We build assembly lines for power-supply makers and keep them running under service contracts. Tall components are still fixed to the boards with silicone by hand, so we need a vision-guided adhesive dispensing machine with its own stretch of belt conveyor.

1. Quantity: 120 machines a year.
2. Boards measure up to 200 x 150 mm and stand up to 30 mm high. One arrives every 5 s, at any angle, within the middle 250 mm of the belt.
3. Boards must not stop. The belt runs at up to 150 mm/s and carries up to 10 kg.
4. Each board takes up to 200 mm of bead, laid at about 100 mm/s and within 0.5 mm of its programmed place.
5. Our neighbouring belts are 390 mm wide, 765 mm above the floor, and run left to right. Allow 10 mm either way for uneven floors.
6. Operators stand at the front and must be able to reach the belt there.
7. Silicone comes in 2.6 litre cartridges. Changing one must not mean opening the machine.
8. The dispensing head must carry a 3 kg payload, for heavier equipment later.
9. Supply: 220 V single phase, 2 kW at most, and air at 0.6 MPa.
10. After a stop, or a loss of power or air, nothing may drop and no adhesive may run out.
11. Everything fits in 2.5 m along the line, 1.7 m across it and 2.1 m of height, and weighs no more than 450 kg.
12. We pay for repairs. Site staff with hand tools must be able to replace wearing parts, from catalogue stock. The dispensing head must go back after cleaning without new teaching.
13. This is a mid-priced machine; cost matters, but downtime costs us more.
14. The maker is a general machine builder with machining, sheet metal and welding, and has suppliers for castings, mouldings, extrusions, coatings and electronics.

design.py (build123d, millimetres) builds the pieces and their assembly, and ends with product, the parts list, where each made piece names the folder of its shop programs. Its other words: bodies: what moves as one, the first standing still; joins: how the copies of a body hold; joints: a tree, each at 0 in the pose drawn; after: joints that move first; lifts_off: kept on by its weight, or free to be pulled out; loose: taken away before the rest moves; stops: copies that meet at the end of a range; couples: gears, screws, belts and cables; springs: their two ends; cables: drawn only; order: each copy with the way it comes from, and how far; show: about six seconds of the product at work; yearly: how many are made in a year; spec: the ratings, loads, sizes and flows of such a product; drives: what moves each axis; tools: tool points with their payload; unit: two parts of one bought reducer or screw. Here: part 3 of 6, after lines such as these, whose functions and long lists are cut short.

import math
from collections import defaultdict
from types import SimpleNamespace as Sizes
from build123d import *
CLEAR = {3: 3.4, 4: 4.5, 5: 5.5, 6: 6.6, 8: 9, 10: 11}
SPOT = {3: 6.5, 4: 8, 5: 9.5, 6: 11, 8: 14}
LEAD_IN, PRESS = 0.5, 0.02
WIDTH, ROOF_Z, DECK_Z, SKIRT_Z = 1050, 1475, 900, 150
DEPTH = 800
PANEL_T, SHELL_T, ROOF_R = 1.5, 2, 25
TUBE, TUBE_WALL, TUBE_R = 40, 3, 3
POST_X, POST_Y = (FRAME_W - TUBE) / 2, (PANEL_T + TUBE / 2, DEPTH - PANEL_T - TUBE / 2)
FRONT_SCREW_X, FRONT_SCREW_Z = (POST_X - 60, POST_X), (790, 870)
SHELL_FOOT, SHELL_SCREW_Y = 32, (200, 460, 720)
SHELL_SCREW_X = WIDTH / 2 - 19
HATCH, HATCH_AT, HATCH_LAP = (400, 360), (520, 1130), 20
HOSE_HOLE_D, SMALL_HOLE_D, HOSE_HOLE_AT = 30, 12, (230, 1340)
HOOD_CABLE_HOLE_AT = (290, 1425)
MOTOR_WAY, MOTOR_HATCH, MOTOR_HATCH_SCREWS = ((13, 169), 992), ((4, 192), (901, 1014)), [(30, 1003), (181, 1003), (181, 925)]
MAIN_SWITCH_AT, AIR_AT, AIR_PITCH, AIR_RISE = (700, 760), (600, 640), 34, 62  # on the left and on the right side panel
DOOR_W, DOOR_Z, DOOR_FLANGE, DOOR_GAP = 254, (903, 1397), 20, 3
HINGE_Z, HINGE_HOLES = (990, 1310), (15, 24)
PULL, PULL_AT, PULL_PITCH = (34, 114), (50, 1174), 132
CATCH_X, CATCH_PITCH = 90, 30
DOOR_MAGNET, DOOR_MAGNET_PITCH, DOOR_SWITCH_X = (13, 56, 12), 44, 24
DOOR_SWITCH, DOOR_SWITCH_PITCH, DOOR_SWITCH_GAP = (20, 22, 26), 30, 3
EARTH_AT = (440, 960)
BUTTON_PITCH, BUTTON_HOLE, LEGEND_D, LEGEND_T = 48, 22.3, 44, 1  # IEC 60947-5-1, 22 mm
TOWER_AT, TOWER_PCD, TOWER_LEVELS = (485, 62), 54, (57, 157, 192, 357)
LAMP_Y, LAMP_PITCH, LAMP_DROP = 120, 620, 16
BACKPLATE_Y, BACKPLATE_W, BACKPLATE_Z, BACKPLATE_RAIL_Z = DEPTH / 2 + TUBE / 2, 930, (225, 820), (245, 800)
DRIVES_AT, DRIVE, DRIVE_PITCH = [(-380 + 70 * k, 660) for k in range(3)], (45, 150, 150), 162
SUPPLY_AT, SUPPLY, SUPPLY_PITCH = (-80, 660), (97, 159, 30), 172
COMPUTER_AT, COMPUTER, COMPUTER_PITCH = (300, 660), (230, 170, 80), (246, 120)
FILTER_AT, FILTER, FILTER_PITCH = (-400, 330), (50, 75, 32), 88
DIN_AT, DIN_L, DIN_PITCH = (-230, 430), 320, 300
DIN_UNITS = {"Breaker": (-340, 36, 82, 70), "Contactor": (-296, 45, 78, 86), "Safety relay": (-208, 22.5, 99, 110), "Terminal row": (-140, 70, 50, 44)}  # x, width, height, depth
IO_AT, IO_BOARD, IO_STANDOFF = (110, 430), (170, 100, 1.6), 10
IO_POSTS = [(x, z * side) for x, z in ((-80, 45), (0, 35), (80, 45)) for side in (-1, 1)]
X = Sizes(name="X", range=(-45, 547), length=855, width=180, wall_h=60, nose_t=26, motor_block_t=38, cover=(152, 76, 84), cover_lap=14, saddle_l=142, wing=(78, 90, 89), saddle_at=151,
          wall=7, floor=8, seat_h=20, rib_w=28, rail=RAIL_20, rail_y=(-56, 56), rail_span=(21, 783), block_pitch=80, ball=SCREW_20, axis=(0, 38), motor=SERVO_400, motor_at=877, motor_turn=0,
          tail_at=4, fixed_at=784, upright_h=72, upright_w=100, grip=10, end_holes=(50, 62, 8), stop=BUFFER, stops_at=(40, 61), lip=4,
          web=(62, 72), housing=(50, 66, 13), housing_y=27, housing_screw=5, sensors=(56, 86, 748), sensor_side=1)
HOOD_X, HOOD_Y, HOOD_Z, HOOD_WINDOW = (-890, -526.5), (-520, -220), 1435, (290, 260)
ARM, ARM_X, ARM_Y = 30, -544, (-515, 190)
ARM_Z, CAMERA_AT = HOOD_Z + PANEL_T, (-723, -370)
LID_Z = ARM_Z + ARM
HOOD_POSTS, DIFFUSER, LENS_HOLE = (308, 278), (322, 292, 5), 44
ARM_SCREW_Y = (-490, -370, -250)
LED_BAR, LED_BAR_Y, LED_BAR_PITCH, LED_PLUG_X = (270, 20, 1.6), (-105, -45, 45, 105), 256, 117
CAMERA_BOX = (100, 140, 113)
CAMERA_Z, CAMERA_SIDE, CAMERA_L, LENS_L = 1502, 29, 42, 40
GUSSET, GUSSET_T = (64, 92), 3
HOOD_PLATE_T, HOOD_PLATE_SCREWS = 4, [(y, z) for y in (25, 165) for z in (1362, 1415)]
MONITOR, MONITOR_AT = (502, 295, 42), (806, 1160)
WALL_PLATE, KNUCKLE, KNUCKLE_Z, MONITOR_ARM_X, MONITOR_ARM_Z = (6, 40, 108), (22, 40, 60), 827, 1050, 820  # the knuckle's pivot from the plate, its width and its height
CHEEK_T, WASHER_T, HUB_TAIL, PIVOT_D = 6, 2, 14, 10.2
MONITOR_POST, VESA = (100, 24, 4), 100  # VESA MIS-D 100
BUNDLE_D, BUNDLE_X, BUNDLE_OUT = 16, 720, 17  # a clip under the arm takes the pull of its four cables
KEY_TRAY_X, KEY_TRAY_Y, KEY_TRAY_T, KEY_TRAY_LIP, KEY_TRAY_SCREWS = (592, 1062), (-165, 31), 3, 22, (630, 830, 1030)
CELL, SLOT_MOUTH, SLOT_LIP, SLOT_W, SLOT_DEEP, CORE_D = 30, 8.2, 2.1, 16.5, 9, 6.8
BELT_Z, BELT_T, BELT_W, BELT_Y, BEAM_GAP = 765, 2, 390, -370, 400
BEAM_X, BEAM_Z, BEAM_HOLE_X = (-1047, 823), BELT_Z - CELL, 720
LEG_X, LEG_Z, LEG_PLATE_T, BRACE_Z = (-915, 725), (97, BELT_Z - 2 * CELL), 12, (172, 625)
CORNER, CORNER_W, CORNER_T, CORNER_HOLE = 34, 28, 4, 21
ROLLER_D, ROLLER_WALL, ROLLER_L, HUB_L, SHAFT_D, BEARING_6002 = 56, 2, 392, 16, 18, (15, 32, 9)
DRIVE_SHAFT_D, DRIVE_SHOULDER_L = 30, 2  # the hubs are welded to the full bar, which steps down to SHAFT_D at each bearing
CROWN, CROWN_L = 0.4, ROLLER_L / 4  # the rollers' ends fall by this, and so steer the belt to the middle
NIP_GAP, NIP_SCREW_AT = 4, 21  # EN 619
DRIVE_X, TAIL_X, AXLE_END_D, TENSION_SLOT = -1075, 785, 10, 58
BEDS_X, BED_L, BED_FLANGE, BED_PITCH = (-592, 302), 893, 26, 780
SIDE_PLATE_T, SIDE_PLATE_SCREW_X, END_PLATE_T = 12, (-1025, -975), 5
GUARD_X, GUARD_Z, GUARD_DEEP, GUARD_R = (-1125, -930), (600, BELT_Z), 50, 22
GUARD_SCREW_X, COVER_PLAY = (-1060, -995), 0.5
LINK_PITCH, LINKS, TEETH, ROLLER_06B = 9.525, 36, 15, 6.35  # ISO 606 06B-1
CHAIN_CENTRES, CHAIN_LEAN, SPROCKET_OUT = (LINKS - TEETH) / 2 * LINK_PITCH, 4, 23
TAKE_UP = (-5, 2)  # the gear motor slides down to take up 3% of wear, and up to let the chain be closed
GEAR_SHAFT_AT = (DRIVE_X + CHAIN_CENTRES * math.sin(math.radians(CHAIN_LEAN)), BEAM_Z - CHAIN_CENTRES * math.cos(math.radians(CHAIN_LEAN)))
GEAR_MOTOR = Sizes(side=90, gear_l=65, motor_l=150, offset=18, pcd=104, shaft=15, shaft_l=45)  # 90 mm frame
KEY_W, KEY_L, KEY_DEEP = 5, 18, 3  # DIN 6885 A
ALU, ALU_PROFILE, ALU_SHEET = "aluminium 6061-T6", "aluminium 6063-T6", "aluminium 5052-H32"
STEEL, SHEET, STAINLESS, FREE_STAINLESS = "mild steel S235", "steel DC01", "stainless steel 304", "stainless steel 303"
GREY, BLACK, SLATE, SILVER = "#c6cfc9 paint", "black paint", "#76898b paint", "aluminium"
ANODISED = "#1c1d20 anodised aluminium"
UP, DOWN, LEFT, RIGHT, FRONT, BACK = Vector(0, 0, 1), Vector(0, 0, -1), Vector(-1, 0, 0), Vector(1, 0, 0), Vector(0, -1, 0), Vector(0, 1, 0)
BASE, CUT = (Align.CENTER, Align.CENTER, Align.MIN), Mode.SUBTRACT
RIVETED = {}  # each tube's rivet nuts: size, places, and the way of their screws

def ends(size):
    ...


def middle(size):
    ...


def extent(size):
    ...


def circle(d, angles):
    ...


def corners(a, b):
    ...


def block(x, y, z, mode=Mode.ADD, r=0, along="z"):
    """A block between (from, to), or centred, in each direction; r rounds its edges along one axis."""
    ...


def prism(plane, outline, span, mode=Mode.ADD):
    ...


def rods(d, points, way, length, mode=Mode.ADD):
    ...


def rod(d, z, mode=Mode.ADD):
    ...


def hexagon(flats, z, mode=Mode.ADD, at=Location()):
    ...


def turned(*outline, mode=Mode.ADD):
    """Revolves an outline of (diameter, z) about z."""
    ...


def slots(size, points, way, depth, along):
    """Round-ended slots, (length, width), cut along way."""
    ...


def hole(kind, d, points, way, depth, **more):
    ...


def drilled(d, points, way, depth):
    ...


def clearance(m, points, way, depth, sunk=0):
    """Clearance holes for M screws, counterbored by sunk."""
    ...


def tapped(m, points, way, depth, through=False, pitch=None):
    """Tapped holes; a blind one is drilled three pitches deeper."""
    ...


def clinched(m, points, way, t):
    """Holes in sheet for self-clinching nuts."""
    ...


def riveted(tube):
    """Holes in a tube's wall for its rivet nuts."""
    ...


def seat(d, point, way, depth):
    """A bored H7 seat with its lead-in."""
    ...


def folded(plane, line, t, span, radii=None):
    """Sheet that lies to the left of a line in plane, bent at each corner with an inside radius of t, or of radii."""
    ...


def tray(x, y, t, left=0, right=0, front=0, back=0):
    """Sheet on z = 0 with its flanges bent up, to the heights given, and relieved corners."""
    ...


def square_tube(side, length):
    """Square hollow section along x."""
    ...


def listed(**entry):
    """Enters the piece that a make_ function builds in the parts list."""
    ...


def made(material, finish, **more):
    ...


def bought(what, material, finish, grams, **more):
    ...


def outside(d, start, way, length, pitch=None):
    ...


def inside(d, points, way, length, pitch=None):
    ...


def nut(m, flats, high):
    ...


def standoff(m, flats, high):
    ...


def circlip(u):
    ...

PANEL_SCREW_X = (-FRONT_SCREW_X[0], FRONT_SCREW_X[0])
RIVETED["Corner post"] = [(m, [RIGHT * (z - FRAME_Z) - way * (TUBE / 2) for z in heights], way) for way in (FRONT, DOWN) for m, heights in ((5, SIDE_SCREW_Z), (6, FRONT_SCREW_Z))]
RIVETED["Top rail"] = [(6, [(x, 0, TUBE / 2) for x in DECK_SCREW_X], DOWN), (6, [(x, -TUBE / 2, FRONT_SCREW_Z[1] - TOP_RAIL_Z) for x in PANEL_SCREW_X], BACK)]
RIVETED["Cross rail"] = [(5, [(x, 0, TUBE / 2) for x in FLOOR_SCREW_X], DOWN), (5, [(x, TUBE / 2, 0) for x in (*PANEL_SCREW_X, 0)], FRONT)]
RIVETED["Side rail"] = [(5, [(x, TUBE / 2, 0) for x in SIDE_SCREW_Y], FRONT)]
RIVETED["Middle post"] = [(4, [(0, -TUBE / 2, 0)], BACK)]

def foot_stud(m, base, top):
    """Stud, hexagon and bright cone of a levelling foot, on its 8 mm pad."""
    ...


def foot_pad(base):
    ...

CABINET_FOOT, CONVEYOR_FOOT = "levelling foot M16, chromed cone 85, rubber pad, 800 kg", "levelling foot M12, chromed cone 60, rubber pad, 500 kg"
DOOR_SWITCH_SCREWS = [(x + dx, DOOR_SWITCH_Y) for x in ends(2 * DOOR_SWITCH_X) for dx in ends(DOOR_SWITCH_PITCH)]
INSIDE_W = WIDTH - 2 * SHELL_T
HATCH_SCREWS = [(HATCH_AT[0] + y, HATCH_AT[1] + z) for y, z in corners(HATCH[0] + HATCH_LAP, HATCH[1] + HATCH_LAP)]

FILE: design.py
def side_wall(side):
    """Welded inside the surround's edge; its foot is screwed to the deck."""
    x, t = side * WIDTH / 2, SHELL_T
    with BuildPart() as wall:
        line = [(x, DECK_Z + 20), (x, DECK_Z), (x - side * SHELL_FOOT, DECK_Z)]
        folded(Plane.XZ, line[::-side], t, (TUBE + 2 * t - DEPTH, -2 * t if side < 0 else -MOTOR_WAY[0][1] - 3 * t))
        with BuildSketch(Plane.YZ.offset(x - side * t / 2)) as sheet:
            Polygon((t, DECK_Z + 3 * t), (DEPTH - t, DECK_Z + 3 * t), (DEPTH - t, ROOF_Z - t), (t, ROOF_Z - t), align=None)
            fillet(sheet.vertices().group_by(Axis.Y)[-1].sort_by(Axis.X)[0], ROOF_R - t)
            fillet(sheet.vertices().group_by(Axis.Y)[-1].sort_by(Axis.X)[-1], t)
            with Locations(HATCH_AT):
                RectangleRounded(*HATCH, 12, mode=CUT)
        extrude(amount=t / 2, both=True)
        clearance(5, [(side * SHELL_SCREW_X, y, DECK_Z) for y in SHELL_SCREW_Y], UP, t)
        clinched(4, [(x, y, z) for y, z in HATCH_SCREWS + MOTOR_HATCH_SCREWS * (side > 0)], LEFT * side, t)
        if side < 0:
            drilled(HOSE_HOLE_D, [(x, *HOSE_HOLE_AT), (x, *HOOD_CABLE_HOLE_AT)], RIGHT, t)
            clearance(5, [(x, y, z) for y, z in HOOD_PLATE_SCREWS], RIGHT, t)
        else:
            block((x - t, x), MOTOR_WAY[0], (DECK_Z - 10, MOTOR_WAY[1]), CUT, r=4, along="x")
    return wall.part


@made(SHEET, GREY)
def make_left_wall():
    return side_wall(-1)


@made(SHEET, GREY)
def make_right_wall():
    return side_wall(1)


@made(SHEET, GREY)
def make_motor_hatch():
    """Through its opening the X servo comes out, and the X cover slides aside for greasing."""
    with BuildPart() as hatch:
        block((0, PANEL_T), *MOTOR_HATCH, r=6, along="x")
        clearance(4, [(0, y, z) for y, z in MOTOR_HATCH_SCREWS], RIGHT, PANEL_T)
    return hatch.part


@made(SHEET, GREY)
def make_hatch():
    with BuildPart() as hatch:
        block(HATCH[0] + 2 * HATCH_LAP, HATCH[1] + 2 * HATCH_LAP, (0, PANEL_T), r=12)
        clearance(4, [(x, y, 0) for x, y in corners(HATCH[0] + HATCH_LAP, HATCH[1] + HATCH_LAP)], UP, PANEL_T)
    return hatch.part


REAR_POST_X, REAR_Y = INSIDE_W / 2 - TUBE / 2, DEPTH - SHELL_T - TUBE / 2
FIXED_LEAF_X = (DOOR_W + 1.5 * DOOR_GAP, REAR_POST_X - TUBE / 2)
HINGE_X = DOOR_W + DOOR_GAP
LEAF_H, LEAF_Z = extent(DOOR_Z), middle(DOOR_Z)
CATCH_Y = DEPTH - SHELL_T - 18
RIVETED["Rear post"] = [(4, [(EARTH_AT[1] - DECK_Z, TUBE / 2, 0)], FRONT)]


@made(STEEL, GREY)
def make_rear_post():
    with BuildPart() as post:
        square_tube(TUBE, (0, ROOF_Z - DECK_Z - 3 * SHELL_T))
        riveted("Rear post")
    return post.part


@made(STEEL, GREY)
def make_header():
    with BuildPart() as rail:
        square_tube(TUBE, INSIDE_W - 2 * TUBE)
        tapped(3, [(side * CATCH_X + x, CATCH_Y - REAR_Y + 6, -TUBE / 2) for side in (-1, 1) for x in ends(CATCH_PITCH)], UP, TUBE_WALL, True)
        tapped(3, [(x, y - REAR_Y, -TUBE / 2) for x, y in DOOR_SWITCH_SCREWS], UP, TUBE_WALL, True)
    return rail.part


def hinge_holes(x):
    return [(x, z - LEAF_Z + dz) for z in HINGE_Z for dz in ends(HINGE_HOLES[1])]


@made(SHEET, GREY)
def make_fixed_leaf():
    """Flat on z = 0, its edge toward the door at x = 0."""
    with BuildPart() as leaf:
        tray((0, extent(FIXED_LEAF_X)), LEAF_H, SHELL_T, *[DOOR_FLANGE] * 4)
        clinched(4, [(x, y, 0) for x, y in hinge_holes(HINGE_HOLES[0] - DOOR_GAP / 2)], UP, SHELL_T)
    return leaf.part


DOOR_PULL_X = HINGE_X - PULL_AT[0] - DOOR_GAP / 2
DOOR_MAGNET_RISES = ends(LEAF_H - DOOR_MAGNET[1] - 2 * DOOR_GAP)
DOOR_MAGNET_HOLES = [z + dz for z in DOOR_MAGNET_RISES for dz in ends(DOOR_MAGNET_PITCH)]


@made(SHEET, GREY)
def make_door():
    """Flat on z = 0, its hinged edge at x = 0; turned over, it is the other door."""
    with BuildPart() as door:
        tray((0, DOOR_W), LEAF_H, SHELL_T, DOOR_FLANGE, DOOR_FLANGE)
        block((DOOR_PULL_X - PULL[0] / 2, DOOR_PULL_X + PULL[0] / 2), PULL[1], (0, SHELL_T), CUT, r=3)
        clinched(4, [(x, y, 0) for x, y in hinge_holes(HINGE_HOLES[0] - DOOR_GAP / 2) + [(DOOR_PULL_X, y) for y in ends(PULL_PITCH)]], UP, SHELL_T)
        clearance(3, [(HINGE_X - DOOR_GAP / 2 - DOOR_SWITCH_X, y, 0) for y in DOOR_MAGNET_HOLES], UP, SHELL_T)
    return door.part


@bought("flush door pull 44 x 146", "ABS", "#c6cfc9 plastic", 22)
def make_door_pull():
    with BuildPart() as pull:
        block(PULL[0] + 10, PULL_PITCH + 14, (0, 2), r=4)
        block(PULL[0] - 0.6, PULL[1] - 0.6, (-16, 0), r=3)
        block(PULL[0] - 5, PULL[1] - 5, (-14, 2), CUT, r=2)
        rods(CLEAR[4], [(0, y, 0) for y in ends(PULL_PITCH)], UP, 2, CUT)
    return pull.part


HINGE, HINGE_PIN_H = "cabinet hinge 46 x 40, zinc die-cast, opens 180 degrees", 5


def hinge_leaf(side, knuckles):
    """Lies on z = 0, with the pin along y."""
    with BuildPart() as leaf:
        block((side * 5.2, side * 23), 40, (0, 4), r=2)
        for span in knuckles:
            rods(10, [(0, span[0], HINGE_PIN_H + 0.2)], BACK, extent(span))
            block((0, side * 8), span, (0.2, 4))
        rods(4 if side > 0 else 4.1, [(0, -20, HINGE_PIN_H + 0.2)], BACK, 40, Mode.ADD if side > 0 else CUT)
        rods(CLEAR[4], [(side * HINGE_HOLES[0], y, 0) for y in ends(HINGE_HOLES[1])], UP, 4, CUT)
    return leaf.part


@bought(HINGE, "zinc", BLACK, 30)
def make_hinge_fixed_leaf():
    return hinge_leaf(1, [(-20, -10), (10, 20)])


@bought(HINGE, "zinc", BLACK, 25)
def make_hinge_door_leaf():
    return hinge_leaf(-1, [(-9.95, 9.95)])


@bought("magnetic catch, 40 N", "ABS", "#c6cfc9 plastic", 14)
def make_magnetic_catch():
    with BuildPart() as catch:
        block(22, (-14, 12), (0, 14), r=1)
        block(CATCH_PITCH + 10, 12, (0, 3), r=2)
        rods(CLEAR[3], [(x, 0, 0) for x in ends(CATCH_PITCH)], UP, 3, CUT)
    return catch.part


@bought("coded magnetic safety switch, 24 V, ISO 14119, switches off at a gap of 12", "PBT", "#c6cfc9 plastic", 30)
def make_door_switch():
    with BuildPart() as switch:
        block(*DOOR_SWITCH[:2], (0, DOOR_SWITCH[2]), r=2)
        block(DOOR_SWITCH_PITCH + 10, 12, (0, 3), r=2)
        rods(CLEAR[3], [(x, 0, 0) for x in ends(DOOR_SWITCH_PITCH)], UP, 3, CUT)
    return switch.part


@bought("coded magnet for a safety switch, with two M3 inserts", "PBT", "#c6cfc9 plastic", 18, threads=inside(3, [(0, y, 0) for y in ends(DOOR_MAGNET_PITCH)], UP, 8))
def make_door_magnet():
    with BuildPart() as magnet:
        block(*DOOR_MAGNET[:2], (0, DOOR_MAGNET[2]), r=3)
        rods(3, [(0, y, 0) for y in ends(DOOR_MAGNET_PITCH)], UP, 8, CUT)
    return magnet.part


@made(SHEET, GREY)
def make_lamp_bracket():
    """Its upper flange is spot-welded under the roof; the lamp is screwed to the lower one."""
    with BuildPart() as bracket:
        folded(Plane.XZ, [(-12, 0), (16, 0), (16, LAMP_DROP - SHELL_T), (56, LAMP_DROP - SHELL_T)], SHELL_T, 40)
        clinched(4, [(0, 0, 0)], UP, SHELL_T)
    return bracket.part


@bought("LED machine lamp 24 V 10 W, 600 long", "aluminium", "white plastic", 280)
def make_cabinet_lamp():
    with BuildPart() as lamp:
        block(LAMP_PITCH - 20, 30, (0, 20), r=6, along="x")
        block(LAMP_PITCH + 14, 18, (0, 4), r=3)
        rods(CLEAR[4], [(x, 0, 0) for x in ends(LAMP_PITCH)], UP, 4, CUT)
    return lamp.part


# ---------------------------------------------------------------- buttons and signal tower

BUTTON_THREAD = outside(22, (0, 0, 0), DOWN, 14, 1)


def push_button():
    with BuildPart() as button:
        turned((0, -36), (18, -36), (18, -14), (22, -14), (22, 0), (25, 0), (25, 1.5), (22, 3), (17, 3), (17, 2), (16, 2), (16, 3.5), (0, 3.5))
    return button.part


@bought("panel push button 22 mm, momentary, red, lit 24 V", "stainless steel", "#e0403a plastic", 30, threads=BUTTON_THREAD)
def make_red_button():
    return push_button()


@bought("panel push button 22 mm, momentary, green, lit 24 V", "stainless steel", "#2fd04a plastic", 30, threads=BUTTON_THREAD)
def make_green_button():
    return push_button()


@bought("panel push button 22 mm, momentary, blue, lit 24 V", "stainless steel", "#2a3fe0 plastic", 30, threads=BUTTON_THREAD)
def make_blue_button():
    return push_button()


@bought("panel push button 22 mm, momentary, 24 V", "stainless steel", "stainless steel", 30, threads=BUTTON_THREAD)
def make_plain_button():
    return push_button()


@bought("panel nut M22x1", "brass", "nickel", 6, threads=inside(22, [(0, 0, 0)], UP, 3, 1))
def make_button_nut():
    return nut(22, 26, 3)


def legend():
    with BuildPart() as ring:
        rod(LEGEND_D, (0, LEGEND_T))
        rod(BUTTON_HOLE, (0, LEGEND_T), CUT)
    return ring.part


@bought("legend ring 44 for a 22 mm button, black", "ABS", "black plastic", 1.2)
def make_legend_ring():
    return legend()


@bought("legend ring 44 for a 22 mm stop button, yellow", "ABS", "#f0d020 plastic", 1.2)
def make_stop_ring():
    return legend()


STOP = "emergency stop button 22 mm, 30 mm head, twist release, with ring nut and two NC contacts, 24 V 6 A"


@bought(STOP, "PA6", "#d01818 plastic", 25, threads=BUTTON_THREAD)
def make_stop_button():
    with BuildPart() as button:
        turned((0, -14), (22, -14), (22, 0), (27, 0), (27, 9), (20, 9), (20, 14), (30, 14), (30, 22), (26, 26), (16, 28), (0, 28))
    return button.part


@bought(STOP, "PA6", "grey plastic", 32, threads=inside(22, [(0, 0, 0)], UP, 12, 1))
def make_stop_contacts():
    with BuildPart() as contacts:
        rod(29, (0, 14))
        block(22, 26, (14, 45), r=2)
        rod(22, (0, 12), CUT)
    return contacts.part


MAIN_SWITCH = "rotary main switch 22 mm, 2-pole, 230 V 16 A, lockable, with covered terminals"


@bought(MAIN_SWITCH, "PA6", "#d01818 plastic", 30, threads=BUTTON_THREAD)
def make_main_switch_knob():
    with BuildPart() as knob:
        rod(22, (-14, 0))
        block(48, 48, (0, 6), r=4)
        rod(36, (6, 12))
        block(10, 40, (12, 28), r=4)
    return knob.part


@bought(MAIN_SWITCH, "PA6", "grey plastic", 80, threads=inside(22, [(0, 0, 0)], UP, 14, 1))
def make_main_switch_block():
    with BuildPart() as contacts:
        rod(30, (0, 14))
        block(44, 44, (14, 56), r=3)
        rod(22, (0, 14), CUT)
    return contacts.part


BLANK_PORTS = (6, 3), (3, -4)  # the air tube and the pressure switch's lead: diameter and place


@bought("rubber blanking grommet for a 22 mm hole, pierced", "rubber", "black rubber", 2)
def make_blanking_grommet():
    with BuildPart() as plug:
        turned((17, -2), (BUTTON_HOLE + 1.6, -2), (BUTTON_HOLE + 1.6, 0), (BUTTON_HOLE, 0), (BUTTON_HOLE, PANEL_T), (27, PANEL_T), (27, PANEL_T + 2), (0, PANEL_T + 2), (0, PANEL_T), (17, PANEL_T))
        for d, x in BLANK_PORTS:
            rods(d, [(x, 0, 0)], UP, PANEL_T + 2, CUT)
    return plug.part


TOWER = "signal tower 50, three-colour LED, 24 V 5 W, on a pole"


@bought(TOWER, "aluminium", "chrome", 260)
def make_tower_pole():
    base, pole, body, _ = TOWER_LEVELS
    with BuildPart() as stem:
        turned((10, 4), (20, 4), (20, 0), (66, 0), (66, 3), (42, 3), (42, base), (20, base), (20, pole), (50, pole), (50, body), (10, body))
        rods(CLEAR[4], [(x, y, 0) for x, y in circle(TOWER_PCD, (90, 210, 330))], UP, 3, CUT)
    return stem.part


@bought(TOWER, "PC", "#ff9a10 plastic", 120)
def make_tower_lens():
    *_, low, top = TOWER_LEVELS
    ribs = [p for k in range(1, 7) for p in ((49 - k, low + 24 * k - 3), (46.5 - k, low + 24 * k - 1.5), (48.5 - k, low + 24 * k))]
    with BuildPart() as lens:
        turned((0, low), (49, low), *ribs, (42, top - 6), (34, top), (0, top))
    return lens.part


# ---------------------------------------------------------------- electrics on the backplate, and the air unit

def about(at, offsets):
    return [(at[0] + a, at[1] + b) for a, b in offsets]


def above_below(pitch):
    return [(0, z) for z in ends(pitch)]


BACKPLATE_SCREWS = [(x, z) for x in (*PANEL_SCREW_X, 0) for z in BACKPLATE_RAIL_Z]
BACKPLATE_UNITS = [*[("Servo drive" if k < 2 else "Small servo drive", at, above_below(DRIVE_PITCH)) for k, at in enumerate(DRIVES_AT)], ("Power supply", SUPPLY_AT, above_below(SUPPLY_PITCH)),
                   ("Computer", COMPUTER_AT, corners(*COMPUTER_PITCH)), ("Mains filter", FILTER_AT, above_below(FILTER_PITCH)), ("Din rail", DIN_AT, [(x, 0) for x in ends(DIN_PITCH)])]
EARTH_STUD_AT = (-300, 300)
BACKPLATE_NUTS = [p for _, at, holes in BACKPLATE_UNITS for p in about(at, holes)] + [EARTH_STUD_AT]


@made("galvanised steel DX51D", "zinc steel")
def make_backplate():
    with BuildPart() as plate:
        block(BACKPLATE_W, (0, SHELL_T), BACKPLATE_Z, r=4, along="y")
        clearance(5, [(x, 0, z) for x, z in BACKPLATE_SCREWS], BACK, SHELL_T)
        clinched(4, [(x, SHELL_T, z) for x, z in BACKPLATE_NUTS], FRONT, SHELL_T)
        clinched(3, [(x, SHELL_T, z) for x, z in about(IO_AT, IO_POSTS)], FRONT, SHELL_T)
    return plate.part


def lugs(wide, high, holes):
    """The 2 mm foot by which a unit is screwed to the backplate; y is down."""
    block(wide, high, (0, 2), r=2)
    rods(CLEAR[4], [(x, -z, 0) for x, z in holes], UP, 2, CUT)


def servo_drive():
    wide, high, deep = DRIVE
    with BuildPart() as drive:
        block(wide, high, (0, deep), r=2)
        for x in range(-15, 16, 6):  # heat sink
            block((x - 1.5, x + 1.5), high, (6, 40), CUT)
        for x, y, long in ((-10, -35, 40), (-10, 35, 40), (10, -30, 44), (10, 40, 20)):  # supply, motor, command and encoder plugs
            block((x - 7, x + 7), (y - long / 2, y + long / 2), (deep, deep + 16))
        lugs(wide, DRIVE_PITCH + 12, above_below(DRIVE_PITCH))
    return drive.part


@bought("servo amplifier 400 W, 220 V, 2.8 A, peak 10 A", "PC", "#40464c plastic", 800)
def make_servo_drive():
    return servo_drive()


@bought("servo amplifier 100 W, 220 V, 1.6 A, peak 5.8 A, brake output", "PC", "#40464c plastic", 750)
def make_small_servo_drive():
    return servo_drive()


@bought("switching power supply in a case with lugs, 220 V to 24 V, 150 W, 6.5 A", "aluminium", SILVER, 480)
def make_power_supply():
    with BuildPart() as unit:
        block(SUPPLY[0], SUPPLY[1], (0, SUPPLY[2]))
        block(SUPPLY[0] - 10, (SUPPLY[1] / 2 - 14, SUPPLY[1] / 2), (18, SUPPLY[2]), CUT)  # terminals
        lugs(20, SUPPLY_PITCH + 12, above_below(SUPPLY_PITCH))
    return unit.part


@bought("fanless industrial computer 24 V 45 W, with four-axis motion card, encoder input latched by its camera trigger, and three gigabit ports, one with power over Ethernet", "aluminium", "#30343a paint", 2900)
def make_computer():
    wide, high, deep = COMPUTER
    with BuildPart() as unit:
        block(wide, high, (0, deep), r=3)
        with Locations((0, 0, deep)):
            with GridLocations(12, 1, 17, 1):
                Box(7, high, 24, mode=CUT)  # cooling fins
        lugs(COMPUTER_PITCH[0] + 14, COMPUTER_PITCH[1] + 20, corners(*COMPUTER_PITCH))
    return unit.part


@bought("mains filter 250 V 10 A", "steel", "zinc steel", 220)
def make_mains_filter():
    with BuildPart() as unit:
        block(FILTER[0], FILTER[1], (0, FILTER[2]), r=3)
        lugs(20, FILTER_PITCH + 12, above_below(FILTER_PITCH))
    return unit.part


@bought("top-hat rail 35 x 7.5, EN 60715", "steel", "zinc steel", 105)
def make_din_rail():
    half = [(13.5, 0), (13.5, 6.5), (17.5, 6.5), (17.5, 7.5), (12.5, 7.5), (12.5, 1)]
    with BuildPart() as rail:
        prism(Plane.YZ, half + [(-y, z) for y, z in reversed(half)], DIN_L)
        rods(CLEAR[4], [(x, 0, 0) for x in ends(DIN_PITCH)], UP, 1, CUT)
    return rail.part


def din_unit(name):
    _, wide, high, deep = DIN_UNITS[name]
    with BuildPart() as unit:
        block(wide, high, (4, deep - 18))
        block(wide, min(45, high - 20), (4, deep))
        prism(Plane.YZ, [(-17, 4), (17, 4), (17, 6.5), (17.5, 6.5), (17.5, 7.5), (-17.5, 7.5), (-17.5, 6.5), (-17, 6.5)], wide, CUT)  # its clip on the rail
    return unit.part


@bought("circuit breaker with residual-current trip, 2-pole, 230 V C10, 30 mA", "PA6", "white plastic", 210)
def make_breaker():
    return din_unit("Breaker")


@bought("contactor 3-pole 230 V 18 A, 24 V coil, mirror contact", "PA6", "grey plastic", 480)
def make_contactor():
    return din_unit("Contactor")


@bought("safety relay, two channels, two instant contacts and two delayed by 0.1 s, manual reset with feedback loop, 24 V", "PA6", "#f0d020 plastic", 190)
def make_safety_relay():
    return din_unit("Safety relay")


@bought("terminal blocks 2.5 mm2, twelve ways, with fuse and earth terminals", "PA6", "grey plastic", 130)
def make_terminal_row():
    return din_unit("Terminal row")


@made("FR4", "green")
def make_io_board():
    with BuildPart() as board:
        block(IO_BOARD[0], IO_BOARD[1], (0, IO_BOARD[2]))
        drilled(3.2, [(x, y, 0) for x, y in IO_POSTS], UP, IO_BOARD[2])
    return board.part


@bought("hexagon standoff M3 x 10, male and female", "brass", "brass", 2, threads=inside(3, [(0, 0, IO_STANDOFF)], DOWN, 7) + outside(3, (0, 0, 0), DOWN, 5))
def make_board_standoff():
    with BuildPart() as post:
        hexagon(5.5, (0, IO_STANDOFF))
        rod(3, (-5, 0))
        rod(3, (IO_STANDOFF - 7, IO_STANDOFF), CUT)
    return post.part


AIR_PORTS = (-42, 84)  # outlet and inlet


@bought("air filter regulator G1/4, 0.85 MPa, with lockable shut-off and exhaust valve, gauge, drain, pressure switch 24 V and bracket", "aluminium", SILVER, 600)
def make_air_regulator():
    with BuildPart() as unit:
        block(44, (-20, 20), (2, 52), r=3)
        rods(36, [(0, 20, 30)], BACK, 70)  # bowl
        rods(30, [(0, -20, 30)], FRONT, 32)  # knob
        rod(42, (52, 70))  # gauge
        rods(10, [(0, 90, 30)], BACK, 14)  # drain
        block((24, 64), 40, (10, 50), r=3)  # shut-off valve, and its knob
        rods(30, [(44, -20, 30)], FRONT, 18)
        rods(14, [(AIR_PORTS[0], 0, 30)], RIGHT, extent(AIR_PORTS))  # push-in fittings
        block(AIR_PITCH + 14, (-AIR_RISE - 8, 20), (0, 2), r=2)
        rods(CLEAR[4], [(x, -AIR_RISE, 0) for x in ends(AIR_PITCH)], UP, 2, CUT)
    return unit.part


@listed(bought="GLAND M16")
def make_cable_gland():
    with BuildPart() as gland:
        turned((0, -8), (16, -8), (16, 0), (15.2, 0), (15.2, 5.5), (21.2, 5.5), (21.2, 19), (15.2, 25), (0, 25))
        hexagon(19, (0, 3.5))
        rod(10, (-8, 25), CUT)
    return gland.part


@bought("gland lock nut M16x1.5", "PA6", "grey plastic", 2, threads=inside(16, [(0, 0, 0)], UP, 4, 1.5))
def make_gland_nut():
    return nut(16, 22, 4)


@bought("ring terminal M4, 2.5 mm2, with a serrated washer", "copper", "tin", 1)
def make_earth_lug():
    with BuildPart() as lug:
        rod(9, (0, 1))
        block(5, (0, 10), (0, 1))
        block(5, (8, 16), (0, 5))
        rod(4.3, (0, 1), CUT)
    return lug.part


# ---------------------------------------------------------------- camera hood

DIFFUSER_AT = (CAMERA_AT[0] - 2, CAMERA_AT[1])
HOOD_POSTS_AT = about(DIFFUSER_AT, corners(*HOOD_POSTS))
LED_SCREWS = [(CAMERA_AT[0] + x, CAMERA_AT[1] + y) for y in LED_BAR_Y for x in ends(LED_BAR_PITCH)]
LID_TOP = LID_Z + SHELL_T
CAMERA_BACK = CAMERA_AT[1] + CAMERA_SIDE / 2

CAMERA_FOOT_SCREWS = [(CAMERA_AT[0] + x, CAMERA_BACK + 15) for x in (-18, 18)]
CAMERA_BOX_SCREWS = [(CAMERA_AT[0] + x, CAMERA_AT[1] + CAMERA_BOX[1] / 2 + 10) for x in (-30, 30)]
CAMERA_BOX_HOLE_Z = 60


@made(SHEET, GREY)
def make_hood():
    high = PANEL_T + ARM
    with BuildPart() as hood:
        tray(HOOD_X, HOOD_Y, PANEL_T, high, high, high, high)
        block((ARM_X - ARM / 2 - 1, HOOD_X[1] - PANEL_T), (HOOD_Y[1] - 2 * PANEL_T, HOOD_Y[1]), (0, high), CUT)  # the arm comes in here
        block((CAMERA_AT[0] - HOOD_WINDOW[0] / 2, CAMERA_AT[0] + HOOD_WINDOW[0] / 2), (CAMERA_AT[1] - HOOD_WINDOW[1] / 2, CAMERA_AT[1] + HOOD_WINDOW[1] / 2), (0, PANEL_T), CUT, r=4)
        clearance(4, [(x, y, 0) for x, y in HOOD_POSTS_AT], UP, PANEL_T)
        clearance(5, [(ARM_X, y, 0) for y in ARM_SCREW_Y], UP, PANEL_T)
    return hood.part


LID_CABLE_HOLE = (CAMERA_AT[0] + 35, CAMERA_AT[1] + 20)


@made(ALU_SHEET, GREY)
def make_hood_lid():
    """Carries the camera, and cools the LED bars."""
    with BuildPart() as lid:
        block(HOOD_X, HOOD_Y, (0, SHELL_T), r=2)
        drilled(LENS_HOLE, [(*CAMERA_AT, 0)], UP, SHELL_T)
        drilled(SMALL_HOLE_D, [(*LID_CABLE_HOLE, 0)], UP, SHELL_T)
        clearance(4, [(x, y, 0) for x, y in HOOD_POSTS_AT], UP, SHELL_T)
        clearance(5, [(ARM_X, y, 0) for y in ARM_SCREW_Y], UP, SHELL_T)
        clinched(3, [(x, y, 0) for x, y in LED_SCREWS], UP, SHELL_T)
        clinched(4, [(x, y, SHELL_T) for x, y in CAMERA_FOOT_SCREWS + CAMERA_BOX_SCREWS], DOWN, SHELL_T)
    return lid.part


@made("acrylic", "white plastic")
def make_diffuser():
    with BuildPart() as sheet:
        block(DIFFUSER[0], DIFFUSER[1], (0, DIFFUSER[2]), r=4)
        drilled(LENS_HOLE, [(CAMERA_AT[0] - DIFFUSER_AT[0], 0, 0)], UP, DIFFUSER[2])
        drilled(5, [(x, y, 0) for x, y in corners(*HOOD_POSTS)], UP, DIFFUSER[2])
    return sheet.part


@bought("hexagon standoff M4 x 25", "brass", "brass", 6, threads=inside(4, [(0, 0, 0)], UP, ARM - DIFFUSER[2]))
def make_hood_standoff():
    return standoff(4, 7, ARM - DIFFUSER[2])


@made("FR4", "white")
def make_led_bar():
    with BuildPart() as board:
        block(LED_BAR[0], LED_BAR[1], (0, LED_BAR[2]))
        drilled(3.2, [(x, 0, 0) for x in ends(LED_BAR_PITCH)], UP, LED_BAR[2])
    return board.part


RIVETED["Hood arm"] = [(5, [RIGHT * y - way * (ARM / 2) for y in ARM_SCREW_Y], way) for way in (DOWN, UP)]


@made(STEEL, GREY)
def make_hood_arm():
    """Along x here, y in the machine."""
    with BuildPart() as arm:
        square_tube(ARM, ARM_Y)
        riveted("Hood arm")
    return arm.part


@made(STEEL, GREY)
def make_hood_plate():
    """Welded along the arm, and screwed flat on the left wall."""
    with BuildPart() as plate:
        block((0, HOOD_PLATE_T), (0, ARM_Y[1]), (ARM_Z - GUSSET[1], LID_Z - TUBE_R), r=3, along="x")
        clearance(5, [(0, y, z) for y, z in HOOD_PLATE_SCREWS], RIGHT, HOOD_PLATE_T)
    return plate.part


@made(STEEL, GREY)
def make_hood_gusset():
    """Its corner between arm and plate is the origin, and y is down."""
    wide, high = GUSSET
    with BuildPart() as gusset:
        prism(Plane.XY, [(0, 0), (0, high - 3), (-4, high - 3), (-wide, 5), (-wide, 0)], (0, GUSSET_T))
    return gusset.part


CAMERA_SCREWS = [(x, CAMERA_Z + 18) for x in (-10, 10)]


@made(ALU_SHEET, ANODISED)
def make_camera_bracket():
    """Slots set the camera's height."""
    with BuildPart() as bracket:
        tray(50, (0, 24), 3, front=72)
        slots((16, CLEAR[3]), [(x, 0, z - LID_TOP) for x, z in CAMERA_SCREWS], BACK, 3, UP)
        clearance(4, [(x - CAMERA_AT[0], y - CAMERA_BACK, 0) for x, y in CAMERA_FOOT_SCREWS], UP, 3)
    return bracket.part


@bought("industrial camera, 5 megapixels, 2/3 inch format, power over Ethernet 3 W, trigger input, C-mount", "aluminium", BLACK, 90,
        threads=inside(25.4, [(0, 0, 0)], UP, 4, 0.794) + inside(3, [(x, CAMERA_SIDE / 2, z - CAMERA_Z) for x, z in CAMERA_SCREWS], FRONT, 4))
def make_camera():
    with BuildPart() as camera:
        block(CAMERA_SIDE, CAMERA_SIDE, (0, CAMERA_L), r=2)
        rod(25.4, (0, 4), CUT)
        rods(3, [(x, CAMERA_SIDE / 2, z - CAMERA_Z) for x, z in CAMERA_SCREWS], FRONT, 4, CUT)
    return camera.part


@bought("C-mount lens 16 mm, f/1.8", "aluminium", BLACK, 75, threads=outside(25.4, (0, 0, 0), UP, 3.8, 0.794))
def make_lens():
    with BuildPart() as lens:
        turned((0, 3.8), (25.4, 3.8), (25.4, 0), (28, 0), (28, -LENS_L), (24, -LENS_L), (20, 3 - LENS_L), (0, 2 - LENS_L))
    return lens.part


@made(SHEET, GREY)
def make_camera_box():
    """Front, top and rear, with a foot behind."""
    wide, deep, high = CAMERA_BOX
    with BuildPart() as box:
        folded(Plane.YZ, [(deep / 2 + 18, PANEL_T), (deep / 2, PANEL_T), (deep / 2, high), (-deep / 2, high), (-deep / 2, 0)], PANEL_T, wide)
        clearance(4, [(x - CAMERA_AT[0], y - CAMERA_AT[1], 0) for x, y in CAMERA_BOX_SCREWS], UP, PANEL_T)
        drilled(HOSE_HOLE_D, [(0, deep / 2, CAMERA_BOX_HOLE_Z)], FRONT, PANEL_T)
    return box.part


@made(SHEET, GREY)
def make_camera_box_side():
    _, deep, high = CAMERA_BOX
    with BuildPart() as side:
        block(PANEL_T, deep - 2 * PANEL_T, (0, high - PANEL_T), r=PANEL_T, along="x")
    return side.part


# ---------------------------------------------------------------- monitor and keyboard

WALL_PLATE_Z, KNUCKLE_X = middle(FRONT_SCREW_Z), WIDTH / 2 + WALL_PLATE[0]
PIVOT_X, HUB_H = KNUCKLE_X + KNUCKLE[0], KNUCKLE[2] - 2 * (CHEEK_T + WASHER_T)
MONITOR_ARM_SPAN = (PIVOT_X - HUB_TAIL + KNUCKLE[1], MONITOR_ARM_X)
SWING = round(math.degrees(math.asin(KNUCKLE[0] / math.hypot(HUB_TAIL, KNUCKLE[1] / 2)) - math.atan2(HUB_TAIL, KNUCKLE[1] / 2)), 1)  # until a corner of the hub meets the wall plate
POST_FACE_Y, KEY_TRAY_Z = POST_Y[0] + ARM / 2, MONITOR_ARM_Z + ARM / 2 + KEY_TRAY_T
RIVETED["Monitor arm"] = [(5, [(x, 0, ARM / 2) for x in KEY_TRAY_SCREWS], DOWN), (5, [(BUNDLE_X, 0, -ARM / 2)], UP)]


@made(STEEL, BLACK)
def make_wall_plate():
    with BuildPart() as plate:
        block((0, WALL_PLATE[0]), WALL_PLATE[1], WALL_PLATE[2], r=4, along="x")
        clearance(6, [(0, 0, z - WALL_PLATE_Z) for z in FRONT_SCREW_Z], RIGHT, WALL_PLATE[0])
    return plate.part


@made(STEEL, BLACK)
def make_knuckle():
    """One of two cheeks, about the pivot; its bolt draws them on to the friction washers."""
    reach, wide, _ = KNUCKLE
    with BuildPart() as cheek:
        block((-reach, 0), wide, (0, CHEEK_T))
        rod(wide, (0, CHEEK_T))
        drilled(PIVOT_D, [(0, 0, 0)], UP, CHEEK_T)
    return cheek.part


@made(STEEL, BLACK)
def make_arm_hub():
    with BuildPart() as hub:
        block((-HUB_TAIL, KNUCKLE[1] - HUB_TAIL), KNUCKLE[1], HUB_H)
        drilled(PIVOT_D, [(0, 0, HUB_H / 2)], DOWN, HUB_H)
    return hub.part


@bought("thrust washer 10.5 x 28 x 2", "PA6", "black plastic", 1.2)
def make_friction_washer():
    with BuildPart() as washer:
        rod(2 * HUB_TAIL, (0, WASHER_T))
        rod(10.5, (0, WASHER_T), CUT)
    return washer.part


@bought("self-locking nut DIN 985 M10", "steel", "blackened steel", 10, threads=inside(10, [(0, 0, 0)], UP, 10))
def make_pivot_nut():
    return nut(10, 17, 10)


@made(STEEL, BLACK)
def make_monitor_arm():
    with BuildPart() as arm:
        square_tube(ARM, MONITOR_ARM_SPAN)
        riveted("Monitor arm")
    return arm.part


@bought("cable clamp, P-clip 16 mm, M5", "PA6", "black plastic", 2)
def make_cable_clip():
    with BuildPart() as clip:
        rods(BUNDLE_D + 3, [(BUNDLE_OUT, -6, BUNDLE_D / 2 + 1.5)], BACK, 12)
        block((-7, BUNDLE_OUT), 12, (0, 3))
        rods(BUNDLE_D, [(BUNDLE_OUT, -6, BUNDLE_D / 2 + 1.5)], BACK, 12, CUT)
        rod(CLEAR[5], (0, 3), CUT)
    return clip.part


@made(STEEL, BLACK)
def make_monitor_post():
    """Its face lies on z = 0 and y is down, from the monitor's middle."""
    (wide, flange, t), long = MONITOR_POST, MONITOR_AT[1] - MONITOR_ARM_Z
    with BuildPart() as post:
        tray(wide, (VESA / 2 + 20, long + ARM / 2), t, flange, flange)
        block(wide - 4 * t, (0, long), (0, t))
        block(VESA + 24, VESA + 24, (0, t), r=6)
        clearance(4, [(x, y, 0) for x, y in corners(VESA, VESA)], UP, t)
    return post.part


@made(STEEL, BLACK)
def make_keyboard_tray():
    """Upside down: its top lies on z = 0."""
    t = KEY_TRAY_T
    with BuildPart() as piece:
        tray(KEY_TRAY_X, (-KEY_TRAY_Y[1], -KEY_TRAY_Y[0]), t, KEY_TRAY_LIP, KEY_TRAY_LIP, 0, KEY_TRAY_LIP)
        block((KEY_TRAY_X[0], KEY_TRAY_X[0] + 2 * t + 1), (-KEY_TRAY_Y[1], ARM / 2 + 2 - POST_Y[0]), (0, KEY_TRAY_LIP), CUT)  # the arm passes here
        clearance(5, [(x, -POST_Y[0], 0) for x in KEY_TRAY_SCREWS], UP, t)
    return piece.part


SCREEN, SCREEN_RISE, MONITOR_NAME = (486, 270), 6, "LCD monitor 22 inch, 230 V 20 W, VESA 100"


@bought(MONITOR_NAME, "ABS", "black plastic", 1500, threads=inside(4, [(x, 0, z) for x, z in corners(VESA, VESA)], FRONT, 8))
def make_monitor():
    wide, high, deep = MONITOR
    with BuildPart() as case:
        block(wide, (-deep, 14 - deep), high, r=4, along="y")
        block(330, (14 - deep, 0), 190, r=20, along="y")
        block(SCREEN[0] + 3, (-deep, 3 - deep), (SCREEN_RISE - SCREEN[1] / 2 - 1.5, SCREEN_RISE + SCREEN[1] / 2 + 1.5), CUT)
        rods(4, [(x, 0, z) for x, z in corners(VESA, VESA)], FRONT, 8, CUT)
    return case.part


@bought(MONITOR_NAME, "glass", "#d9cdf5 plastic", 1100)
def make_monitor_screen():
    with BuildPart() as panel:
        block(SCREEN[0], (1 - MONITOR[2], 3 - MONITOR[2]), (SCREEN_RISE - SCREEN[1] / 2, SCREEN_RISE + SCREEN[1] / 2))
    return panel.part


@bought("USB keyboard, compact, 5 V", "ABS", "black plastic", 420)
def make_keyboard():
    with BuildPart() as board:
        block(330, 125, (0, 15), r=5)
        with Locations((0, 0, 15)):
            with GridLocations(19, 19, 16, 6):
                Box(15, 15, 6, align=BASE)
    return board.part


@bought("USB mouse, 5 V", "ABS", "black plastic", 80)
def make_mouse():
    with BuildPart() as mouse:
        block(60, 104, (0, 34), r=28)
        fillet(mouse.edges().group_by(Axis.Z)[-1], 24)
    return mouse.part


# ---------------------------------------------------------------- conveyor

def slot_outline():
    """A T-slot in the face y = CELL / 2 of a cell about the origin."""
    face = CELL / 2
    half = [(SLOT_MOUTH / 2, face), (SLOT_MOUTH / 2, face - SLOT_LIP), (SLOT_W / 2, face - SLOT_LIP), (SLOT_W / 2, face - 5.3), (SLOT_W / 2 - 3.7, face - SLOT_DEEP)]
    return half + [(-u, v) for u, v in reversed(half)]


VOID = [(u * a, v * b) for a, b, order in ((1, 1, 1), (1, -1, -1), (-1, -1, 1), (-1, 1, -1)) for u, v in [(5.1, 13), (5.1, 9), (9, 5.1)][::order]]


def cores(cells):
    return ends(CELL) if cells == 2 else (0,)


def slotted(cells, length):
    """30 x 30 or 30 x 60 profile along x, the long side along y."""
    with BuildSketch(Plane.YZ.offset(ends(length)[0])) as section:
        RectangleRounded(cells * CELL, CELL, 2)
        for u in cores(cells):
            with Locations((u, 0)):
                Circle(CORE_D / 2, mode=CUT)
                for angle in (0, 180) + (90,) * (u <= 0) + (270,) * (u >= 0):
                    Polygon(*slot_outline(), align=None, rotation=angle, mode=CUT)
        if cells == 2:
            Polygon(*VOID, align=None, mode=CUT)
    extrude(section.sketch, extent(ends(length)), dir=RIGHT)


def core_threads(x, way):
    tapped(8, [(x, u, 0) for u in cores(2)], way, 20)


@made(ALU_PROFILE, SILVER)
def make_side_beam():
    """Its inner face looks along +z."""
    with BuildPart() as beam:
        slotted(2, BEAM_X)
        core_threads(BEAM_X[1], LEFT)
        slots((2 * TENSION_SLOT, AXLE_END_D + 0.2), [(BEAM_X[1], 0, CELL / 2)], DOWN, 2.5, RIGHT)
        drilled(10, [(BEAM_HOLE_X, 0, -CELL / 2)], UP, 2.5)
    return beam.part


@made(ALU_PROFILE, SILVER)
def make_leg():
    """Its outer face looks along +z; the screws of the cross braces sit in its slots."""
    with BuildPart() as leg:
        slotted(2, LEG_Z)
        core_threads(LEG_Z[0], RIGHT)
        clearance(8, [(z, u, CELL / 2) for z in BRACE_Z for u in cores(2)], DOWN, CELL, SLOT_DEEP + 0.5)
    return leg.part


@made(ALU_PROFILE, SILVER)
def make_cross_brace():
    with BuildPart() as brace:
        slotted(2, BEAM_GAP)
        core_threads(-BEAM_GAP / 2, RIGHT)
        core_threads(BEAM_GAP / 2, LEFT)
    return brace.part


LONG_BRACE_X = (LEG_X[0] + CELL, LEG_X[1] - CELL)


@made(ALU_PROFILE, SILVER)
def make_long_brace():
    with BuildPart() as brace:
        slotted(1, LONG_BRACE_X)
    return brace.part


@made(ALU, SILVER, threads=inside(12, [(0, 0, 0)], UP, LEG_PLATE_T))
def make_leg_plate():
    with BuildPart() as plate:
        block(2 * CELL, CELL, (0, LEG_PLATE_T), r=2)
        clearance(8, [(u, 0, 0) for u in cores(2)], UP, LEG_PLATE_T, 8.2)
        tapped(12, [(0, 0, 0)], UP, LEG_PLATE_T, True)
    return plate.part


@made(ALU, SILVER)
def make_beam_end_plate():
    with BuildPart() as plate:
        block(2 * CELL, CELL, (0, END_PLATE_T), r=2)
        clearance(8, [(u, 0, 0) for u in cores(2)], UP, END_PLATE_T)
        clearance(5, [(0, 0, 0)], UP, END_PLATE_T)
    return plate.part


@bought(CONVEYOR_FOOT, "steel", "chrome", 230, threads=outside(12, (0, 0, 128), DOWN, 80))
def make_conveyor_foot():
    return foot_stud(12, 60, 128)


@bought(CONVEYOR_FOOT, "rubber", "#d8401a rubber", 28)
def make_conveyor_foot_pad():
    return foot_pad(60)


@listed(bought="ISO4035 M12")
def make_conveyor_foot_nut():
    return nut(12, 18, 6)


@bought("cast corner bracket 34 x 34 x 28 for profile 30", "aluminium", "grey steel", 24)
def make_corner_bracket():
    """Its two faces lie on z = 0 and x = 0."""
    with BuildPart() as bracket:
        prism(Plane.XZ, [(0, 0), (CORNER, 0), (CORNER, CORNER_T), (CORNER_T, CORNER), (0, CORNER)], CORNER_W)
        block((CORNER_T, CORNER), CORNER_W - 6, (CORNER_T, CORNER), CUT)
        rods(CLEAR[6], [(CORNER_HOLE, 0, 0)], UP, CORNER_T, CUT)
        rods(CLEAR[6], [(0, 0, CORNER_HOLE)], RIGHT, CORNER_T, CUT)
    return bracket.part


@bought("hammer nut for profile 30, slot 8, M6, steel", "mild steel", "zinc steel", 3.2, threads=inside(6, [(0, 0, 1.6)], DOWN, 5.8))
def make_hammer_nut():
    """Turned and tight: its shoulders bear under the lips at z = 0, and the slot runs along x."""
    with BuildPart() as piece:
        prism(Plane.YZ, [(-8, 0), (-8, -2.4), (-6.2, -4.2), (6.2, -4.2), (8, -2.4), (8, 0)], 7.8)
        for across, z in ((16, (-4.2, 0)), (7.8, (0, 1.6))):
            with BuildSketch(Plane.XY.offset(z[0])) as plan:
                Rectangle(7.8, across)
                fillet([v for v in plan.vertices() if v.X * v.Y > 0], 3.5)
            extrude(amount=extent(z), mode=Mode.INTERSECT if across > 8 else Mode.ADD)
        rod(6, (-4.2, 1.6), CUT)
    return piece.part


BED_Z, BED_SCREW_X = BELT_Z - BELT_T, [x + dx for x in BEDS_X for dx in ends(BED_PITCH)]
UPPER_SLOT_Z, LOWER_SLOT_Z = BEAM_Z + CELL / 2, BEAM_Z - CELL / 2


@made(STAINLESS, "stainless steel")
def make_slider_bed():
    """One of two lengths, upside down: its top lies on z = 0."""
    with BuildPart() as bed:
        tray(BED_L, BEAM_GAP, PANEL_T, 0, 0, BED_FLANGE, BED_FLANGE)
        for side in (-1, 1):
            clearance(6, [(x, side * BEAM_GAP / 2, BED_Z - UPPER_SLOT_Z) for x in ends(BED_PITCH)], FRONT * side, PANEL_T)
    return bed.part


@bought("conveyor belt 390 x 2, two plies of polyester fabric with an antistatic PVC face, ends with a plastic spiral lacing and its pin", "fabric", "#4f9f7c plastic", 3700)
def make_belt():
    with BuildPart() as belt:
        with BuildSketch(Plane.XZ):
            with Locations((middle((DRIVE_X, TAIL_X)), 0)):
                SlotCenterToCenter(TAIL_X - DRIVE_X, ROLLER_D + 2 * BELT_T)
                SlotCenterToCenter(TAIL_X - DRIVE_X, ROLLER_D, mode=CUT)
        extrude(amount=BELT_W / 2, both=True)
    return belt.part


HUB_D, SHAFT_HALF = ROLLER_D - 2 * ROLLER_WALL - 0.2, BEAM_GAP / 2 + CELL
SHAFT_TIP = SHAFT_HALF + 46
KEY_AT = SPROCKET_OUT + 10  # from the side plate's inner face, on both shafts
AXLE_SCREW_AT, AXLE_GROOVE = BEAM_GAP / 2 + CELL / 2, (ROLLER_L / 2, ROLLER_L / 2 + 1.1)  # DIN 471


@made(STEEL, "zinc steel")
def make_roller_tube():
    with BuildPart() as tube:
        half = [(ROLLER_D - 2 * ROLLER_WALL, ROLLER_L / 2), (ROLLER_D - 2 * CROWN, ROLLER_L / 2), (ROLLER_D, ROLLER_L / 2 - CROWN_L)]
        turned(*half, *[(d, -z) for d, z in reversed(half)])
    return tube.part


def hub_blank():
    turned((0, -HUB_L), (HUB_D - 2, -HUB_L), (HUB_D, 1 - HUB_L), (HUB_D, 0), (0, 0))


@made(STEEL, "zinc steel")
def make_drive_hub():
    with BuildPart() as hub:
        hub_blank()
        seat(DRIVE_SHAFT_D + 0.05, (0, 0, 0), DOWN, HUB_L)
    return hub.part


@made(STEEL, "zinc steel")
def make_tail_hub():
    with BuildPart() as hub:
        hub_blank()
        drilled(24, [(0, 0, 0)], DOWN, HUB_L)
        seat(BEARING_6002[1] - PRESS, (0, 0, 0), DOWN, BEARING_6002[2])
    return hub.part


def keyway(at):
    slots((KEY_L, KEY_W), [(BEARING_6002[0] / 2, 0, at)], LEFT, KEY_DEEP, UP)


@made(STEEL, "zinc steel")
def make_drive_shaft():
    d, rear, bar_end = BEARING_6002[0], -SHAFT_HALF - 11, SHAFT_HALF - DRIVE_SHOULDER_L
    half = [(DRIVE_SHAFT_D, bar_end - 1), (DRIVE_SHAFT_D - 2, bar_end), (SHAFT_D, bar_end), (SHAFT_D, SHAFT_HALF), (d, SHAFT_HALF)]
    with BuildPart() as shaft:
        turned((0, rear), (d - 1, rear), (d, rear + 0.5), *[(a, -z) for a, z in reversed(half)], *half, (d, SHAFT_TIP - 0.5), (d - 1, SHAFT_TIP), (0, SHAFT_TIP))
        keyway(SHAFT_HALF + KEY_AT)
    return shaft.part


@made("steel C45", "blackened steel")
def make_tail_axle():
    d, shoulder, face, tip = BEARING_6002[0], ROLLER_L / 2 - BEARING_6002[2], BEAM_GAP / 2 - 0.2, AXLE_SCREW_AT + 7
    (floor, _), (near, far) = X.ball.clip, AXLE_GROOVE
    half = [(SHAFT_D, shoulder), (d, shoulder), (d, near), (floor, near), (floor, far), (d, far), (d, face - 0.5), (d - 1, face), (AXLE_END_D, face), (AXLE_END_D, tip - 0.5), (AXLE_END_D - 1, tip), (0, tip)]
    with BuildPart() as axle:
        turned(*[(a, -z) for a, z in reversed(half)], *half)
        tapped(5, [(AXLE_END_D / 2, 0, z) for z in ends(2 * AXLE_SCREW_AT)], LEFT, AXLE_END_D, True)
    return axle.part


@bought("shaft circlip DIN 471 15 x 1", "spring steel", "blackened steel", 0.7, flexible=True)
def make_axle_circlip():
    return circlip(X)


SIDE_PLATE_SCREWS = [(x, z) for x in SIDE_PLATE_SCREW_X for z in (LOWER_SLOT_Z, UPPER_SLOT_Z)]
GEAR_MOTOR_AT = (GEAR_SHAFT_AT[0], GEAR_SHAFT_AT[1] + GEAR_MOTOR.offset)
GEAR_MOTOR_HOLES = circle(GEAR_MOTOR.pcd, (45, 135, 225, 315))
GUARD_IN = (GUARD_X[0] + PANEL_T + COVER_PLAY, GUARD_X[1] - PANEL_T - COVER_PLAY), (GUARD_Z[0] + PANEL_T, GUARD_Z[1] - PANEL_T - 2 * COVER_PLAY)  # the guard is screwed against the plate's lower edge
NIP_HOLES, NIP_SUNK, MOTOR_SUNK = [(-NIP_SCREW_AT, z) for z in ends(2 * NIP_SCREW_AT)], 5.5, 6.5
MOTOR_SLOTS = [(CLEAR[6] + extent(TAKE_UP), CLEAR[6]), (SPOT[6] + extent(TAKE_UP), SPOT[6])]  # for the screws' shanks and heads


def bearing_plate(way):
    """The seat of a drive-roller bearing and the holes to the beam, in a plate that stands out along way from y = 0."""
    seat(BEARING_6002[1] - PRESS, (DRIVE_X, 0, BEAM_Z), way, BEARING_6002[2])
    hole("mill", 26, [(DRIVE_X, 0, BEAM_Z)], way, SIDE_PLATE_T)
    clearance(6, [(x, 0, z) for x, z in SIDE_PLATE_SCREWS], way, SIDE_PLATE_T)
    clearance(5, [(DRIVE_X + x, way.Y * SIDE_PLATE_T, BEAM_Z + z) for x, z in NIP_HOLES], -way, SIDE_PLATE_T, NIP_SUNK)


@made(ALU, SILVER)
def make_motor_plate():
    with BuildPart() as plate:
        block(GUARD_IN[0], (-SIDE_PLATE_T, 0), GUARD_IN[1], r=GUARD_R, along="y")
        bearing_plate(FRONT)
        hole("mill", 26, [(GEAR_SHAFT_AT[0], 0, GEAR_SHAFT_AT[1] + middle(TAKE_UP))], FRONT, SIDE_PLATE_T)
        centres = [(x, -SIDE_PLATE_T, z + middle(TAKE_UP)) for x, z in about(GEAR_MOTOR_AT, GEAR_MOTOR_HOLES)]
        hole("slot", CLEAR[6], centres, BACK, SIDE_PLATE_T)
        for size, depth in zip(MOTOR_SLOTS, (SIDE_PLATE_T, MOTOR_SUNK)):
            slots(size, centres, BACK, depth, UP)
        tapped(4, [(x, -SIDE_PLATE_T / 2, GUARD_IN[1][0]) for x in GUARD_SCREW_X], UP, 8)
    return plate.part


@made(ALU, SILVER)
def make_rear_bearing_plate():
    with BuildPart() as plate:
        block((DRIVE_X - CELL, SIDE_PLATE_SCREW_X[1] + 15), (0, SIDE_PLATE_T), (BEAM_Z - CELL, BEAM_Z + CELL), r=6, along="y")
        bearing_plate(BACK)
    return plate.part


@made(ALU, SILVER)
def make_nip_guard():
    """Fills the room between a side plate and the drive roller's end, up to the beam."""
    thick = SHAFT_HALF - ROLLER_L / 2 - NIP_GAP
    with BuildPart() as guard:
        block((-CELL, BEAM_X[0] - DRIVE_X - COVER_PLAY), 2 * CELL, (0, thick), r=3)
        hole("mill", DRIVE_SHAFT_D + 2, [(0, 0, 0)], UP, thick)
        tapped(5, [(x, y, 0) for x, y in NIP_HOLES], UP, 12)
    return guard.part


GUARD_FINISH = "#8d7759 stainless steel"


def guard_band(side):
    """Half of the guard's rim, about the guard's middle."""
    w, h = extent(GUARD_X) / 2, extent(GUARD_Z) / 2
    with BuildPart() as band:
        folded(Plane.XY, [(0, -h), (w, -h), (w, h), (0, h)], PANEL_T, (0, GUARD_DEEP - PANEL_T), [GUARD_R - PANEL_T] * 2)
        for y, way in ((-h, BACK), (h, FRONT)):
            if way.Y * side > 0:
                clearance(4, [(extent(GUARD_SCREW_X) / 2, y, SIDE_PLATE_T / 2)], way, PANEL_T)
    return band.part


@made(STAINLESS, GUARD_FINISH)
def make_right_guard_band():
    return guard_band(1)


@made(STAINLESS, GUARD_FINISH)
def make_left_guard_band():
    return guard_band(-1)


@made(STAINLESS, GUARD_FINISH)
def make_guard_face():
    with BuildPart() as face:
        block(extent(GUARD_X), extent(GUARD_Z), (0, PANEL_T), r=GUARD_R)
    return face.part


GEAR_MOTOR_NAME = "AC gear motor 120 W, 220 V, 1 A, with tachometer, 25:1, 54 rpm, 15 N m"


@bought(GEAR_MOTOR_NAME, "aluminium", "grey paint", 5100, threads=inside(6, [(x, y, 0) for x, y in GEAR_MOTOR_HOLES], DOWN, 14))
def make_gear_motor():
    m = GEAR_MOTOR
    with BuildPart() as motor:
        block(m.side, m.side, (-m.gear_l - 10, 0), r=6)
        rod(m.side - 2, (-m.gear_l - m.motor_l, -m.gear_l))
        rods(m.shaft + 0.1, [(0, -m.offset, 0)], DOWN, 30, CUT)
        rods(6, [(x, y, 0) for x, y in GEAR_MOTOR_HOLES], DOWN, 14, CUT)
    return motor.part


@bought(GEAR_MOTOR_NAME, "steel", "bright steel", 100)
def make_gear_motor_shaft():
    with BuildPart() as shaft:
        rod(GEAR_MOTOR.shaft, (-29.9, GEAR_MOTOR.shaft_l))
        keyway(KEY_AT)
    return shaft.part


@bought("parallel key DIN 6885 A 5 x 5 x 18", "steel", "bright steel", 3.3)
def make_key():
    with BuildPart() as key:
        with BuildSketch(Plane.YZ.offset(BEARING_6002[0] / 2 - KEY_DEEP)):
            SlotOverall(KEY_L, KEY_W, rotation=90)
        extrude(amount=KEY_W)
    return key.part


PITCH_D, SPROCKET_HUB, SPROCKET_L, TOOTH_T = LINK_PITCH / math.sin(math.pi / TEETH), 34, 25, 5.3
SET_SCREW_AT = (SPROCKET_HUB / 2, 0, KEY_AT - SPROCKET_OUT + 2)
